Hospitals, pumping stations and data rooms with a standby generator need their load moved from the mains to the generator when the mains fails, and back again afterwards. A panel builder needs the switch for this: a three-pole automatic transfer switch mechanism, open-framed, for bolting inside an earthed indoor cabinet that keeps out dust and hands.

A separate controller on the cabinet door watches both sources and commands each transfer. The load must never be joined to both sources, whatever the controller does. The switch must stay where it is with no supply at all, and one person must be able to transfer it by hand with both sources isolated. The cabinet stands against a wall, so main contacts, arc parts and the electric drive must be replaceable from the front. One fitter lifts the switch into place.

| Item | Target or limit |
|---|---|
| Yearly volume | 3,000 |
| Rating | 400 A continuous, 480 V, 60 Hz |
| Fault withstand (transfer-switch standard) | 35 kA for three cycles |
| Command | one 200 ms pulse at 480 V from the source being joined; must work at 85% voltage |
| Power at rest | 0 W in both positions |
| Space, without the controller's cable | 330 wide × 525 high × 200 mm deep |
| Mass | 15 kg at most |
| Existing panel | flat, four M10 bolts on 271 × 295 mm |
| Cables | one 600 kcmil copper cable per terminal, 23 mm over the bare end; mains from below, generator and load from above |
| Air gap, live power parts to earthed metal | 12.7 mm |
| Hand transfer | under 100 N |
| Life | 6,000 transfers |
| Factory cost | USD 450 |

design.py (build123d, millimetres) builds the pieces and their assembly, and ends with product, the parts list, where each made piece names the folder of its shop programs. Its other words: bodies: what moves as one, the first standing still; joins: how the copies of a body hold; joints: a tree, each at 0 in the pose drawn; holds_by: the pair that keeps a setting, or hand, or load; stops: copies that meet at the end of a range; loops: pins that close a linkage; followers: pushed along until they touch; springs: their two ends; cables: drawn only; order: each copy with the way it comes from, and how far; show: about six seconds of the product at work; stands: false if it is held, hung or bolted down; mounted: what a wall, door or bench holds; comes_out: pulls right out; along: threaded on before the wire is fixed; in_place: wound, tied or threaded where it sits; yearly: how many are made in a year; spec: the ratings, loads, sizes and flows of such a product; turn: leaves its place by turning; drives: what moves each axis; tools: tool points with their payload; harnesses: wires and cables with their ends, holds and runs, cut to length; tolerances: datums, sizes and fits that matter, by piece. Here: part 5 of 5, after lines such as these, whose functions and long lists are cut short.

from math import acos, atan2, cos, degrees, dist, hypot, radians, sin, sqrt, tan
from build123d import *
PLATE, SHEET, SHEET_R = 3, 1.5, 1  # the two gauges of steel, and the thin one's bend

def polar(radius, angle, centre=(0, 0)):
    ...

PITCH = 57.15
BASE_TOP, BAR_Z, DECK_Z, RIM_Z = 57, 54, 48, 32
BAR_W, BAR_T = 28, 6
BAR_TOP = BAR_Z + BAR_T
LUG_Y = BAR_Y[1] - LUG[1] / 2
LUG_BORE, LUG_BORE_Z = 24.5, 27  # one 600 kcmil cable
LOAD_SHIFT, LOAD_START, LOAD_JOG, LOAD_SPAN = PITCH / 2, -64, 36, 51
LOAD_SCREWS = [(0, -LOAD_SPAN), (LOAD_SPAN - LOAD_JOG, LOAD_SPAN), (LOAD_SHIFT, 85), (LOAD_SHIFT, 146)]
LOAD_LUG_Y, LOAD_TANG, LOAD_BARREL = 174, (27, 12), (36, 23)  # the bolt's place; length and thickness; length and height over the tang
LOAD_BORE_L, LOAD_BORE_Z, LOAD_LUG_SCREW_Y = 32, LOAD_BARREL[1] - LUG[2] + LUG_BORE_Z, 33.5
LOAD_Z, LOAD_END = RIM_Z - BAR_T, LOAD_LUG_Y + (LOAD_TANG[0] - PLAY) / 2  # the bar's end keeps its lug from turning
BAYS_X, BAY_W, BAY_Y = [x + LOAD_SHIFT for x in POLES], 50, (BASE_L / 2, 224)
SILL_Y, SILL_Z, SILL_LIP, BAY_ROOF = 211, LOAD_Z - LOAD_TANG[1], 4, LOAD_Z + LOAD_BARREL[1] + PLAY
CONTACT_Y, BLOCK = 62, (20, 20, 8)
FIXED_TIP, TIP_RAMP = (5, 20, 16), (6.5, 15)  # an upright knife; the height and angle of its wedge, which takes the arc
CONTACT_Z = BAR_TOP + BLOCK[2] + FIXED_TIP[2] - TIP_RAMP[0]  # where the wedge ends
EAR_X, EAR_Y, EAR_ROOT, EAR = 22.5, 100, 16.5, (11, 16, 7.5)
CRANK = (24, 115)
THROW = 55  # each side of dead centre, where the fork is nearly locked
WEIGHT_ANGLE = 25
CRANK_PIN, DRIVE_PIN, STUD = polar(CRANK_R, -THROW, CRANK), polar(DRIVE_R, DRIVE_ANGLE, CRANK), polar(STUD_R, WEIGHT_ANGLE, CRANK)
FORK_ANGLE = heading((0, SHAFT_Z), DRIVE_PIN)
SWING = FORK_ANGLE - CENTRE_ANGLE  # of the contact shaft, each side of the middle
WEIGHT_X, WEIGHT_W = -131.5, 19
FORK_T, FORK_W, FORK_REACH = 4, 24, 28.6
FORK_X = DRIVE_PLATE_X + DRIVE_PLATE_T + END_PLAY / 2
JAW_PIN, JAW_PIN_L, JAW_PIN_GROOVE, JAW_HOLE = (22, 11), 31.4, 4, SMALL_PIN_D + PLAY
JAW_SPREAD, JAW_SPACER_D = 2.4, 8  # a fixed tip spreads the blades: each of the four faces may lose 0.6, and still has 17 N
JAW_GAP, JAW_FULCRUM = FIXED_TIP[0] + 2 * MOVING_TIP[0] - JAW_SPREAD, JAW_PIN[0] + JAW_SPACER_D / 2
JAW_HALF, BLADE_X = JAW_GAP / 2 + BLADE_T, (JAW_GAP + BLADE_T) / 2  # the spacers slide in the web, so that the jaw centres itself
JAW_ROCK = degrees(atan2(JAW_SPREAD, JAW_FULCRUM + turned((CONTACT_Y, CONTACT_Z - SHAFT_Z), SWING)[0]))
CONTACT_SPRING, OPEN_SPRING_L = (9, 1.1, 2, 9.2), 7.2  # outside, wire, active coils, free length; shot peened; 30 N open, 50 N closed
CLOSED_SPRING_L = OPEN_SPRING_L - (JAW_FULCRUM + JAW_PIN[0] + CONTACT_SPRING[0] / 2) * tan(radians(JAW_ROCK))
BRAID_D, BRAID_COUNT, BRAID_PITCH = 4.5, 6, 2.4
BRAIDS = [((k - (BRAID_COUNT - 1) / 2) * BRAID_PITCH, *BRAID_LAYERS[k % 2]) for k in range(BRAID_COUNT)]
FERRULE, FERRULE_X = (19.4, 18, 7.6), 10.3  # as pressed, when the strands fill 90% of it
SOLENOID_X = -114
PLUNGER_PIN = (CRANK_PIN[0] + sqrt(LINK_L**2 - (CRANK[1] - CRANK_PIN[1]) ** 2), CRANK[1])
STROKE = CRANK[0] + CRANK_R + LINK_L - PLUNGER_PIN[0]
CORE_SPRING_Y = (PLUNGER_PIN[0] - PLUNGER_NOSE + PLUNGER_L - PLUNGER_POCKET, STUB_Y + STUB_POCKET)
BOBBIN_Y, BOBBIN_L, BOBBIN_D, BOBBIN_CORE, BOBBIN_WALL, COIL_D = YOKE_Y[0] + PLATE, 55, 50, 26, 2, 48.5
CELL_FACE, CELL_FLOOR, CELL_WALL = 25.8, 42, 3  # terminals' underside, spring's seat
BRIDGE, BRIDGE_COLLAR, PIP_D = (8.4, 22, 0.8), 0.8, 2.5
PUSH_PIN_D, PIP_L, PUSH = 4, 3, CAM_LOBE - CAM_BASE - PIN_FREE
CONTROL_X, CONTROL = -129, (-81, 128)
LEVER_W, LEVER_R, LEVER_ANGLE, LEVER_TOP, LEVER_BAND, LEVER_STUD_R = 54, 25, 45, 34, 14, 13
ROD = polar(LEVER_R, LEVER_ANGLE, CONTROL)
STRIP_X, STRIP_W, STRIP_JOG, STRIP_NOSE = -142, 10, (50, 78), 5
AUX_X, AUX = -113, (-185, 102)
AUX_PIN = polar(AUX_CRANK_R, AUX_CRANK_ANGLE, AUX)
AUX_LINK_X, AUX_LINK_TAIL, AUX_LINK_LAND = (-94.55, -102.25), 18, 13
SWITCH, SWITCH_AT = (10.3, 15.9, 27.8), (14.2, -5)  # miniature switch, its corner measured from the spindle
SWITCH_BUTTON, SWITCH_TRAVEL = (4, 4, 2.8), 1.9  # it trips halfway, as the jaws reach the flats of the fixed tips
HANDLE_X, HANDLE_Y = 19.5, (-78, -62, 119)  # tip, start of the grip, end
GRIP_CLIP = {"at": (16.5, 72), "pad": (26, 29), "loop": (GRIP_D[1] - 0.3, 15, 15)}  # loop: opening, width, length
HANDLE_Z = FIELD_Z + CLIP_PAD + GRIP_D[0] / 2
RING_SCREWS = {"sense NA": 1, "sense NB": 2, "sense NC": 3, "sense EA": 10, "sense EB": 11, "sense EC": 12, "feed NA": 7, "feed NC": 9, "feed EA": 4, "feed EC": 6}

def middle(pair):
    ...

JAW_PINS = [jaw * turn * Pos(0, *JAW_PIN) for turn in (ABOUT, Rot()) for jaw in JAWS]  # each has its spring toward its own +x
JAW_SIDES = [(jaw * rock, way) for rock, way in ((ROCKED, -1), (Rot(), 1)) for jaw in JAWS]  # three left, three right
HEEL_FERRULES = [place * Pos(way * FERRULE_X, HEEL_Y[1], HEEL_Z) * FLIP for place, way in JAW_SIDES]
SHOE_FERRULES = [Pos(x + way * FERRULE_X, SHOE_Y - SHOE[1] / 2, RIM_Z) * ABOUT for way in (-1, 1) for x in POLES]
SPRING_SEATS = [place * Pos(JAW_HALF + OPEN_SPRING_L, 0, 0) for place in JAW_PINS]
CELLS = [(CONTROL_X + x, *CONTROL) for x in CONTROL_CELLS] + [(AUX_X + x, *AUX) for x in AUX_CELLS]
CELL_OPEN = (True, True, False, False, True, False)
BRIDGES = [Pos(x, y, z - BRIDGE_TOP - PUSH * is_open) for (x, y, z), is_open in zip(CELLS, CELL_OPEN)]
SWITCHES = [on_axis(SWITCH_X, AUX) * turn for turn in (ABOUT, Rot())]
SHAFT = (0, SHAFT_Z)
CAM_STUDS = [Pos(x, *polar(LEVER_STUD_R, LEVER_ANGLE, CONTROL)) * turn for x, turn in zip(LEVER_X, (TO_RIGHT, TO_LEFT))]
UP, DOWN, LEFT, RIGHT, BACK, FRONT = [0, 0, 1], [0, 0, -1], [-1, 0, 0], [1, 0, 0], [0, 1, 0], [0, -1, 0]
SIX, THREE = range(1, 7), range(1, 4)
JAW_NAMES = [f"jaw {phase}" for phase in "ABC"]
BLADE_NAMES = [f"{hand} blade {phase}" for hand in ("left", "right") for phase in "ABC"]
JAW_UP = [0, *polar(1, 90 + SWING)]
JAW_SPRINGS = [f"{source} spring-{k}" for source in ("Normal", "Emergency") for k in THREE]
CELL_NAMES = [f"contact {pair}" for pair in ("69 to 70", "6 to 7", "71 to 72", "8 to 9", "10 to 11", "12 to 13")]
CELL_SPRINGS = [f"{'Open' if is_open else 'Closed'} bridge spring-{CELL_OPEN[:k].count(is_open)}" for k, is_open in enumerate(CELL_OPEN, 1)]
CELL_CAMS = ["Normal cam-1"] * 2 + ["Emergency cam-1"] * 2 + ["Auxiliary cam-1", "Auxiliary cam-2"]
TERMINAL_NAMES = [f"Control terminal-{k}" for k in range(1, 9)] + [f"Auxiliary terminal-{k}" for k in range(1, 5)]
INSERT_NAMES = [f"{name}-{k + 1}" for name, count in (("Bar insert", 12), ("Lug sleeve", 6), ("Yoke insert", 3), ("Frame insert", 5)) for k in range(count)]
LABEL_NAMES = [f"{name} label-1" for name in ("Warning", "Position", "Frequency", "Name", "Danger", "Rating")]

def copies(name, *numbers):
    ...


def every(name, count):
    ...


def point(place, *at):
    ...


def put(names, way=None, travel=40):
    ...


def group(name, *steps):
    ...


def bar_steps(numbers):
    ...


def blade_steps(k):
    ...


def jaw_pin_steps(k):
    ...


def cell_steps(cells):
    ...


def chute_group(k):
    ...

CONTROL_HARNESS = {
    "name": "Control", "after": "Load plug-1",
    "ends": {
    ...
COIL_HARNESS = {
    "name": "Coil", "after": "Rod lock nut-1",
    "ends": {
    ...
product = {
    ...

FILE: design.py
    "joins": [
        ["Clamp post-1", "Base-1", "press"],
        # Bar, block and tip are silver brazed by induction, with the lug's end in a cooled clamp that keeps it hard; then they are pickled, and only then plated
        *[[f"{a}-{k}", f"{b}-{k}", "solder"] for k in SIX for a, b in (("Contact block", "Fixed bar"), ("Fixed tip", "Contact block"))],
        *[[name, f"Contact blade-{k}", "solder"] for k in SIX for name in (*copies("Moving tip", k, k + 6), f"Braid ferrule-{k}")],  # resistance brazed, so that the blade stays hard
        *[[f"Braid ferrule-{n}", f"Braid shoe-{k}", "solder"] for k in THREE for n in (k + 6, k + 9)],  # resistance brazed, with the strands' ends, before the shoe is plated
        *[[name, "Base-1", "press"] for name in INSERT_NAMES],
        *[[f"Carrier-{k}", "Contact shaft-1", "glue"] for k in THREE],  # the square carries the torque; epoxy fills its play
        ["Link stud-1", "Crank weight-1", "press"],
        ["Fork-1", "Contact shaft-1", "press"],
        *[[name, "Frame-1", "press"] for name in every("Bracket dowel", 2)],
        ["Fork bush-1", "Frame-1", "press"], ["End bush-1", "End bracket-1", "press"], ["Tip bush-1", "Frame-1", "press"], ["Weight bush-1", "Stop bracket-1", "press"],
        ["Cross pin-1", "Crank weight-1", "press"], ["Crank pin-1", "Crank weight-1", "press"], ["Drive pin-1", "Drive plate-1", "press"], ["Plunger pin-1", "Plunger-1", "press"],
        ["Retaining ring-1", "Stub core-1", "snap"], ["Core tube-1", "Stub core-1", "crimp"], ["Tube flange-1", "Core tube-1", "solder"],  # the flange is silver brazed by torch
        ["Coil-1", "Bobbin-1", "glue"], ["Coil wrap-1", "Coil-1", "glue"],  # dipped in varnish and baked
        ["Offset strip-1", "Straight strip-1", "weld"], ["Link clevis-1", "Straight strip-1", "weld"], ["Link clevis-1", "Offset strip-1", "weld"], ["Lever saddle-1", "Control lever-1", "weld"],  # spot welds, made before the plating
        *[[name, "Control lever-1", "press"] for name in every("Cam stud", 2)],
        *[[f"Contact button-{n}", name, "weld"] for n, name in enumerate(TERMINAL_NAMES, 1)],  # resistance welds
        *[[f"Contact button-{n}", f"Contact bridge-{k}", "weld"] for k in SIX for n in (11 + 2 * k, 12 + 2 * k)],
        *[[f"Push pin-{k}", f"Contact bridge-{k}", "press"] for k in SIX],
        ["Control lid-1", "Control body-1", "weld"], ["Auxiliary lid-1", "Auxiliary body-1", "weld"],  # ultrasonic
        *[[name, "Spindle-1", "press"] for name in ("Spindle bush-1", "Crank bush-1", "Auxiliary crank-1", *every("Auxiliary cam", 2), *every("Switch cam", 2))],
        *[[name, "Cover-1", "glue"] for name in (*LABEL_NAMES, "Grip clip-1", "Tip clip-1")],
        *[[name, "Base-1", "glue"] for name in every("Source label", 2)], ["Lever label-1", "Control lever-1", "glue"],
        ["Lever grip-1", "Hand lever-1", "press"],
    ],
    "joints": [  # pins, bushes, fork and cams are greased, and the main tips have a film of contact grease
        {"name": "transfer", "type": "hinge", "on": "frame", "moves": "weight", "at": [WEIGHT_X, *CRANK], "axis": RIGHT, "range": [0, 2 * THROW]},
        {"name": "core link", "type": "hinge", "on": "weight", "moves": "core link", "at": [SOLENOID_X, *CRANK_PIN], "axis": RIGHT},
        {"name": "plunger", "type": "slide", "on": "frame", "moves": "plunger", "at": [SOLENOID_X, BOBBIN_Y, CRANK[1]], "axis": BACK, "range": [0, STROKE]},
        {"name": "contact shaft", "type": "hinge", "on": "frame", "moves": "shaft", "at": [0, *SHAFT], "axis": RIGHT},
        *[{"name": name, "type": "slide", "on": "shaft", "moves": name, "at": point(place, 0, 0, 0), "axis": RIGHT, "range": [-JAW_SPREAD, 0]} for name, place in zip(JAW_NAMES, JAW_PINS)],
        *[{"name": name, "type": "hinge", "on": jaw, "moves": name, "at": point(place, way * BLADE_X, -way * JAW_FULCRUM, JAW_PIN[1]), "axis": JAW_UP,
           "range": [0, JAW_ROCK] if way < 0 else [-JAW_ROCK, 0]} for name, jaw, (place, way) in zip(BLADE_NAMES, 2 * JAW_NAMES, JAW_SIDES)],
        {"name": "forked link", "type": "hinge", "on": "weight", "moves": "forked link", "at": [STRIP_X + SHEET, *STUD], "axis": RIGHT},
        {"name": "control lever", "type": "hinge", "on": "frame", "moves": "control lever", "at": [CONTROL_X, *CONTROL], "axis": RIGHT},
        {"name": "auxiliary link", "type": "hinge", "on": "control lever", "moves": "auxiliary link", "at": [AUX_LINK_X[0], *ROD], "axis": RIGHT},
        {"name": "spindle", "type": "hinge", "on": "frame", "moves": "spindle", "at": [AUX_X, *AUX], "axis": RIGHT},
        *[{"name": name, "type": "slide", "on": "frame", "moves": name, "at": [x, y, z - CELL_FACE / 2], "axis": UP, "range": [0, PUSH] if is_open else [-PUSH, 0]}
          for name, (x, y, z), is_open in zip(CELL_NAMES, CELLS, CELL_OPEN)],
        {"name": "normal signal", "type": "slide", "on": "frame", "moves": "normal signal", "at": point(SWITCHES[0], 0, SWITCH_AT[0] + 1, 0), "axis": BACK, "range": [0, SWITCH_TRAVEL]},
        {"name": "emergency signal", "type": "slide", "on": "frame", "moves": "emergency signal", "at": point(SWITCHES[1], 0, SWITCH_AT[0] + 1, 0), "axis": FRONT, "range": [-SWITCH_TRAVEL, 0]},
        {"name": "hand lever", "type": "slide", "on": "frame", "moves": "hand lever", "at": [HANDLE_X, GRIP_CLIP["at"][1], HANDLE_Z], "axis": BACK, "range": [0, 160], "comes_out": True,
         "holds_by": ["Grip clip-1", "Lever grip-1"]},
    ],
    "stops": [
        {"joint": "transfer", "at": 0, "between": ["Crank pin-1", "Stop bracket-1"]},
        {"joint": "transfer", "at": 2 * THROW, "between": ["Link stud-1", "Stop bracket-1"]},
        {"joint": "hand lever", "at": 0, "between": ["Hand lever-1", "Tip clip-1"]},
    ],
    "loops": [
        {"between": ["core link", "plunger"], "at": [SOLENOID_X, *PLUNGER_PIN], "axis": RIGHT},
        {"between": ["shaft", "weight"], "type": "slot", "at": [FORK_X + FORK_T / 2, *DRIVE_PIN], "axis": RIGHT, "along": [0, *polar(1, FORK_ANGLE)]},
        {"between": ["forked link", "control lever"], "at": [CONTROL_X, *ROD], "axis": RIGHT},
        {"between": ["auxiliary link", "spindle"], "at": [AUX_LINK_X[1], *AUX_PIN], "axis": RIGHT},
    ],
    "followers": [
        *[{"joint": name, "between": [f"Moving tip-{k + 3}", f"Fixed tip-{k}"], "toward": -1} for k, name in zip(THREE, JAW_NAMES)],
        *[{"joint": name, "between": [f"Moving tip-{k if k <= 3 else k + 6}", f"Fixed tip-{k}"], "toward": 1} for k, name in zip(SIX, BLADE_NAMES)],
        *[{"joint": name, "between": [f"Push pin-{k}", cam], "toward": 1} for k, name, cam in zip(SIX, CELL_NAMES, CELL_CAMS)],
        {"joint": "normal signal", "between": ["Switch button-1", "Switch cam-1"], "toward": 1},
        {"joint": "emergency signal", "between": ["Switch button-2", "Switch cam-1"], "toward": 1},
    ],
    "springs": [
        {"copy": "Core spring-1", "from": ["frame", [SOLENOID_X, CORE_SPRING_Y[1], CRANK[1]]], "to": ["plunger", [SOLENOID_X, CORE_SPRING_Y[0], CRANK[1]]]},
        *[{"copy": spring, "from": [jaw, point(seat, 0, 0, 0)], "to": [name, point(seat, -CLOSED_SPRING_L if k <= 3 else -OPEN_SPRING_L, 0, 0)]}
          for k, spring, jaw, name, seat in zip(SIX, JAW_SPRINGS, 2 * JAW_NAMES, BLADE_NAMES, SPRING_SEATS)],
        *[{"copy": spring, "from": ["frame", [x, y, z - CELL_FLOOR]], "to": [name, point(place, 0, 0, -BRIDGE[2])]}
          for spring, name, (x, y, z), place in zip(CELL_SPRINGS, CELL_NAMES, CELLS, BRIDGES)],
    ],
    # Supplies: normal and emergency, each 480 V, three phases, 400 A, at their lugs; the load leaves by the three rear lugs.
    # Solenoid: 33 A for about 20 ms, from phases A and C of the source that it closes on, by the control plug, the controller's
    # relay, two control contacts and the rectifier. Position sensors: two miniature switches, wires 14 to 18 to the control plug.
    # The controller on the cabinet's door stands apart. The switch has no fuse of its own: each source's breaker protects it.
    # Earth: the strap from the operator to the panel carries a fault; the wire to the control plug earths only the controller.
    # The cables are the bare copper braids of the blades, with a ferrule pressed on each end.
    "cables": [
        {"d": BRAID_D, "finish": "copper", "through": [
            [name, point(heel, x, FERRULE[1], FERRULE[2] / 2 - out), list(heel.y_axis.direction)],
            ["frame", [shoe.position.X + x, *bight], DOWN],
            ["frame", point(shoe, -x, FERRULE[1], FERRULE[2] / 2 - out), BACK]]}
        for name, heel, shoe in zip(BLADE_NAMES, HEEL_FERRULES, SHOE_FERRULES) for x, out, bight in BRAIDS
    ],
    "harnesses": [CONTROL_HARNESS, COIL_HARNESS],
    # The solenoid starts with 555 N (52000 ampere-turns), or 405 N at 70 C and 85% voltage (23 A), on a lever of 19.3 mm; the core spring takes 145 N of that.
    # Warm, and with 1.3 times the friction, it transfers down to 83% voltage.
    # It pulls only to dead centre, from either side; momentum and the spring do the rest, 33 ms in all, ending at up to 190 rad/s. It is rated as a steady drive at its mean speed
    "drives": [{"joint": "transfer", "by": ["Coil-1", "Plunger-1"], "rated": 7.8, "peak": 10.7, "speed": 3200, "brake": False}],
    "tools": [{"on": "Moving tip-2", "at": [-FIXED_TIP[0] / 2, -CONTACT_Y, CONTACT_Z], "payload_kg": 0}],  # it carries current, and no weight
    "order": [
        put("Base-1"), put("Clamp post-1", UP), put(INSERT_NAMES, DOWN),
        *[group(f"fixed contact {k}", put(f"Fixed bar-{k}"), put(f"Contact block-{k}", UP), put(f"Fixed tip-{k}", UP)) for k in SIX],
        *[put(f"@fixed contact {k}", UP) for k in SIX],
        *bar_steps(SIX), put(every("Arc runner", 6), UP), *bar_steps(range(7, 13)),
        put(every("Lug", 6), UP), put(every("Lug washer", 6), UP, 50), put(every("Lug bolt", 6), UP, 70), put(every("Lug screw", 6), UP),

        put(every("Load bar", 3), DOWN), put(every("Load bar screw", 3 * len(LOAD_SCREWS)), DOWN), put(every("Braid nut", 3), DOWN),
        put(every("Load lug", 3), BACK, 80), put(copies("Lug washer", 7, 8, 9), UP), put(every("Load lug bolt", 3), UP, 50), put(copies("Lug screw", 7, 8, 9), UP),
        # Each shoe hangs on the braids of its pole, and goes through its window just ahead of the contact shaft
        *[group(f"shoe {k}", put(f"Braid shoe-{k}"), put(copies("Braid ferrule", k + 6, k + 9), FRONT)) for k in THREE],
        *[group(f"pole {k}", put(f"Carrier-{k}"), *blade_steps(k + 3), put(copies("Jaw spacer", *range(k, 13, 3)), LEFT), *blade_steps(k), *jaw_pin_steps(k), *jaw_pin_steps(k + 3)) for k in THREE],
        group("contact shaft", put("Contact shaft-1"), *[put(f"@pole {k}", LEFT, 220) for k in (3, 2, 1)], put("Shaft spacer-1", RIGHT, 50), put("Flywheel spacer-1", LEFT),
              *[put(f"Flywheel leaf-{k}", LEFT) for k in (2, 1)], put("Flywheel plate-1", LEFT)),
        *[put(f"@shoe {k}", UP) for k in THREE], put(every("Braid washer", 6), UP), put(every("Braid bolt", 6), UP), put("@contact shaft", UP, 120),
        group("end bracket", put("End bracket-1"), put("End bush-1", LEFT)), put("@end bracket", RIGHT), put(every("End bracket screw", 2), UP),
        group("frame", put("Frame-1"), put(["Fork bush-1", "Tip bush-1"], RIGHT)), put("@frame", LEFT),
        put("Fork-1", LEFT),
        group("plunger", put("Plunger-1"), put("Core link-1", FRONT), put("Plunger pin-1", RIGHT)),
        group("drive plate", put("Drive plate-1"), put("Drive pin-1", RIGHT)),
        group("weight", put("Crank weight-1"), put("Weight nut-1", [0, *polar(1, WEIGHT_ANGLE + 90)]), put("Weight shaft-1", LEFT), put("Cross pin-1", [0, *polar(1, WEIGHT_ANGLE + 180)]),
              put(["Crank pin-1", "Link stud-1"], LEFT), put("@plunger", RIGHT), put("@drive plate", RIGHT), put("Drive plate screw-1", RIGHT)),
        put("@weight", LEFT),
        group("stop bracket", put("Stop bracket-1"), put("Weight bush-1", RIGHT)), put("@stop bracket", LEFT),
        put(every("Bracket dowel", 2), UP, 12), put(every("Frame screw", 2), UP),
        put("Earth lock washer-1", UP), put("Earth stud-1", UP),
        group("coil", put("Bobbin-1"), {"put": ["Coil-1"], "in_place": "wound"}, {"put": ["Coil wrap-1"], "in_place": "wound"}),
        group("core tube", put("Core tube-1"), put("Tube flange-1", FRONT), put("Stub core-1", BACK)),
        group("solenoid", put("Yoke-1"), put("@coil", LEFT, 60), put("Coil washer-1", LEFT, 60), put("@core tube", FRONT, 100), put("Retaining ring-1", BACK),
              put("Rectifier-1", UP), put("Rectifier washer-1", UP), put("Rectifier screw-1", UP)),
        put("Core spring-1", BACK), put("@solenoid", BACK, 80),
        put(every("Yoke washer", 2), UP), put(every("Yoke screw", 2), UP),
        put("Earth strap-1", BACK), put("Strap spring washer-1", UP), put("Strap screw-1", UP),
        # The studs are clinched into the bare lever. Each cam slides onto its stud from the middle; the second does so turned aside, and then swings into line
        group("control lever", put("Control lever-1"), put("Lever saddle-1", [0, *polar(1, LEVER_ANGLE + 180)]), put("Cam stud-1", LEFT), put("Cam stud-2", RIGHT),
              {"put": ["Normal cam-1"], "path": [[11, 0, 0], [0, 0, -40]]},
              {"put": ["Emergency cam-1"], "turn": {"at": point(CAM_STUDS[1], 0, 0, 0), "axis": RIGHT, "angle": -80}, "path": [[-11, 0, 0], [0, *polar(40, LEVER_ANGLE + 90)]]},
              put("Cam washer-1", RIGHT, 8), put("Cam washer-2", LEFT, 8), put("Cam nut-1", RIGHT, 8), put("Cam nut-2", LEFT, 8)),
        group("forked link", put("Straight strip-1"), put("Link clevis-1", RIGHT), put("Offset strip-1", RIGHT)),
        group("control contacts", put("Control body-1"), *cell_steps(range(1, 5)), put("Control lid-1", UP),
              put("@control lever", UP), put("Pivot rod-1", LEFT, 80), put(every("Pivot clip", 2), DOWN, 8),
              put("@forked link", [0, *polar(1, LEVER_ANGLE - 90)], 25), put("Lever rod-1", LEFT, 80), put("Rod spacer-1", RIGHT)),
        {"put": ["@control contacts"], "path": [[-10, 0, 0], [0, 0, 90]]}, put(every("Control screw", 2), UP), put("Stud clip-1", DOWN, 10),
        group("spindle", put("Spindle-1"), put("Auxiliary cam-1", RIGHT, 50), put("Auxiliary cam-2", RIGHT), put("Spindle bush-1", LEFT, 50)),
        group("auxiliary contacts", put("Auxiliary body-1"), *cell_steps((5, 6)), put("Auxiliary lid-1", UP), put(every("Terminal screw", 4), UP),
              put("@spindle", UP), put("Switch cheek-1", LEFT, 50), put("Crank cheek-1", RIGHT), put("Crank bush-1", RIGHT),
              put(every("Cheek screw", 2), RIGHT), put(every("Cheek nut", 2), LEFT), put("Switch cam-1", LEFT), put("Switch cam-2", LEFT), put("Spindle clip-1", UP, 12),
              put(every("Switch shield", 2), LEFT), *[put([f"Miniature switch-{k}", f"Switch button-{k}"], way) for k, way in ((1, FRONT), (2, BACK))],
              put(copies("Switch shield", 3, 4), LEFT), put(every("Switch washer", 4), LEFT), put(every("Switch screw", 4), LEFT),
              put("Auxiliary crank-1", RIGHT), put("Crank screw-1", RIGHT), put("Crank nut-1", LEFT, 18),
              {"put": ["Auxiliary link-1"], "path": [[-14, 0, 0], [0, 0, 30]]}, put("Crank lock nut-1", LEFT, 12)),
        put("Extension plate-1", UP), put(every("Extension screw", 2), UP),
        {"put": ["@auxiliary contacts"], "path": [[11, 0, 0], [0, 0, 90]]}, put(every("Auxiliary screw", 2), DOWN), put("Rod lock nut-1", RIGHT, 10),
        put("Harness clamp-1", DOWN), put("Clamp screw-1", DOWN), put(copies("Harness clamp", 2, 3), UP),
        {"put": ["Cable tie-1", "Sleeve tie-1", "Plug tie-1", "Switch tie-1", "Plug tag-1"], "in_place": "tied"},
        put("Control plug-1", RIGHT), put("Load plug-1", FRONT, 20),
        put(every("Ring washer", len(RING_SCREWS) + 4), DOWN, 10), put([*every("Ring screw", len(RING_SCREWS) + 1), *every("Load ring screw", 3)], DOWN, 15),
        *[chute_group(k) for k in SIX],
        *[{"put": [f"@chute {k}"], "path": [[0, 0, 120]]} for k in SIX],
        put(every("Chute screw", 12), UP),
        put(every("Source label", 2), UP), put("Lever label-1", [0, *polar(1, LEVER_ANGLE)]),
        group("cover", put("Cover-1"), put([*LABEL_NAMES, "Grip clip-1", "Tip clip-1"], UP)), put("@cover", UP, 100), put(every("Cover washer", 4), UP), put(every("Cover screw", 4), UP),
        group("hand lever", put("Hand lever-1"), put("Lever grip-1", BACK, 190)), put("@hand lever", BACK, 170),
    ],
    "show": [
        {"move": {"transfer": 2 * THROW}, "seconds": 2},
        {"move": {"transfer": 0}, "seconds": 2},
        {"move": {"transfer": 2 * THROW}, "seconds": 1},
        {"move": {"transfer": 0}, "seconds": 1},
    ],
    "tolerances": {"together": [["Frame", "Stop bracket"]]},  # the dowels' holes are reamed through both, lined up on a mandrel in the weight's bearing seats; they stay a pair
    "stands": False,
    "mounted": ["Base-1", *copies("Harness clamp", 2, 3), "Cable tie-1"],  # on the cabinet's panel, wall and door; till then clamps and tie hang on the harness
    "spec": {
        "volts": 480, "amps": 400, "hz": 60, "ka": 35, "bil_kv": 8, "watts_lost": 75, "cooling": "AN", "ip": 0,
        "mates": [
            ["Fixed bar-2", "lug M8", [0, -LUG_Y, BAR_TOP], UP], ["Fixed bar-5", "lug M8", [0, LUG_Y, BAR_TOP], UP],
            ["Load bar-2", "lug M8", [LOAD_SHIFT, LOAD_LUG_Y, LOAD_Z], DOWN],
        ],
        "swap": {"pull": UP, "grip": "Base-1", "release": "four M10 bolts", "live": False, "tools": True},
        "work": [{"drive": "transfer", "by": "motor", "out": "contact shaft", "travel": 2 * SWING}],
        # A fault of 35 kA (76 kA peak) on a load bar: under its braids, beside the emergency bars and sideways; the fault and the cable on a load lug's mouth; the weight's blow on its stops
        "loads": [
            {"on": "Load bar-2", "newtons": 1500, "way": DOWN, "at": [0, 0, RIM_Z]},
            {"on": "Load bar-2", "newtons": 2800, "way": DOWN, "at": [LOAD_SHIFT, EAR_Y, RIM_Z]},
            {"on": "Load bar-1", "newtons": 3800, "way": RIGHT, "at": [LOAD_SHIFT - PITCH, EAR_Y, LOAD_Z + BAR_T / 2]},
            {"on": "Load lug-3", "newtons": 2000, "way": DOWN, "at": [BAYS_X[2], middle((SILL_Y, BAY_Y[1])), LOAD_Z + LOAD_BORE_Z - LUG_BORE / 2]},
            {"joint": "transfer", "newton_metres": 270},
        ],
        "grams": 13600,
    },
}
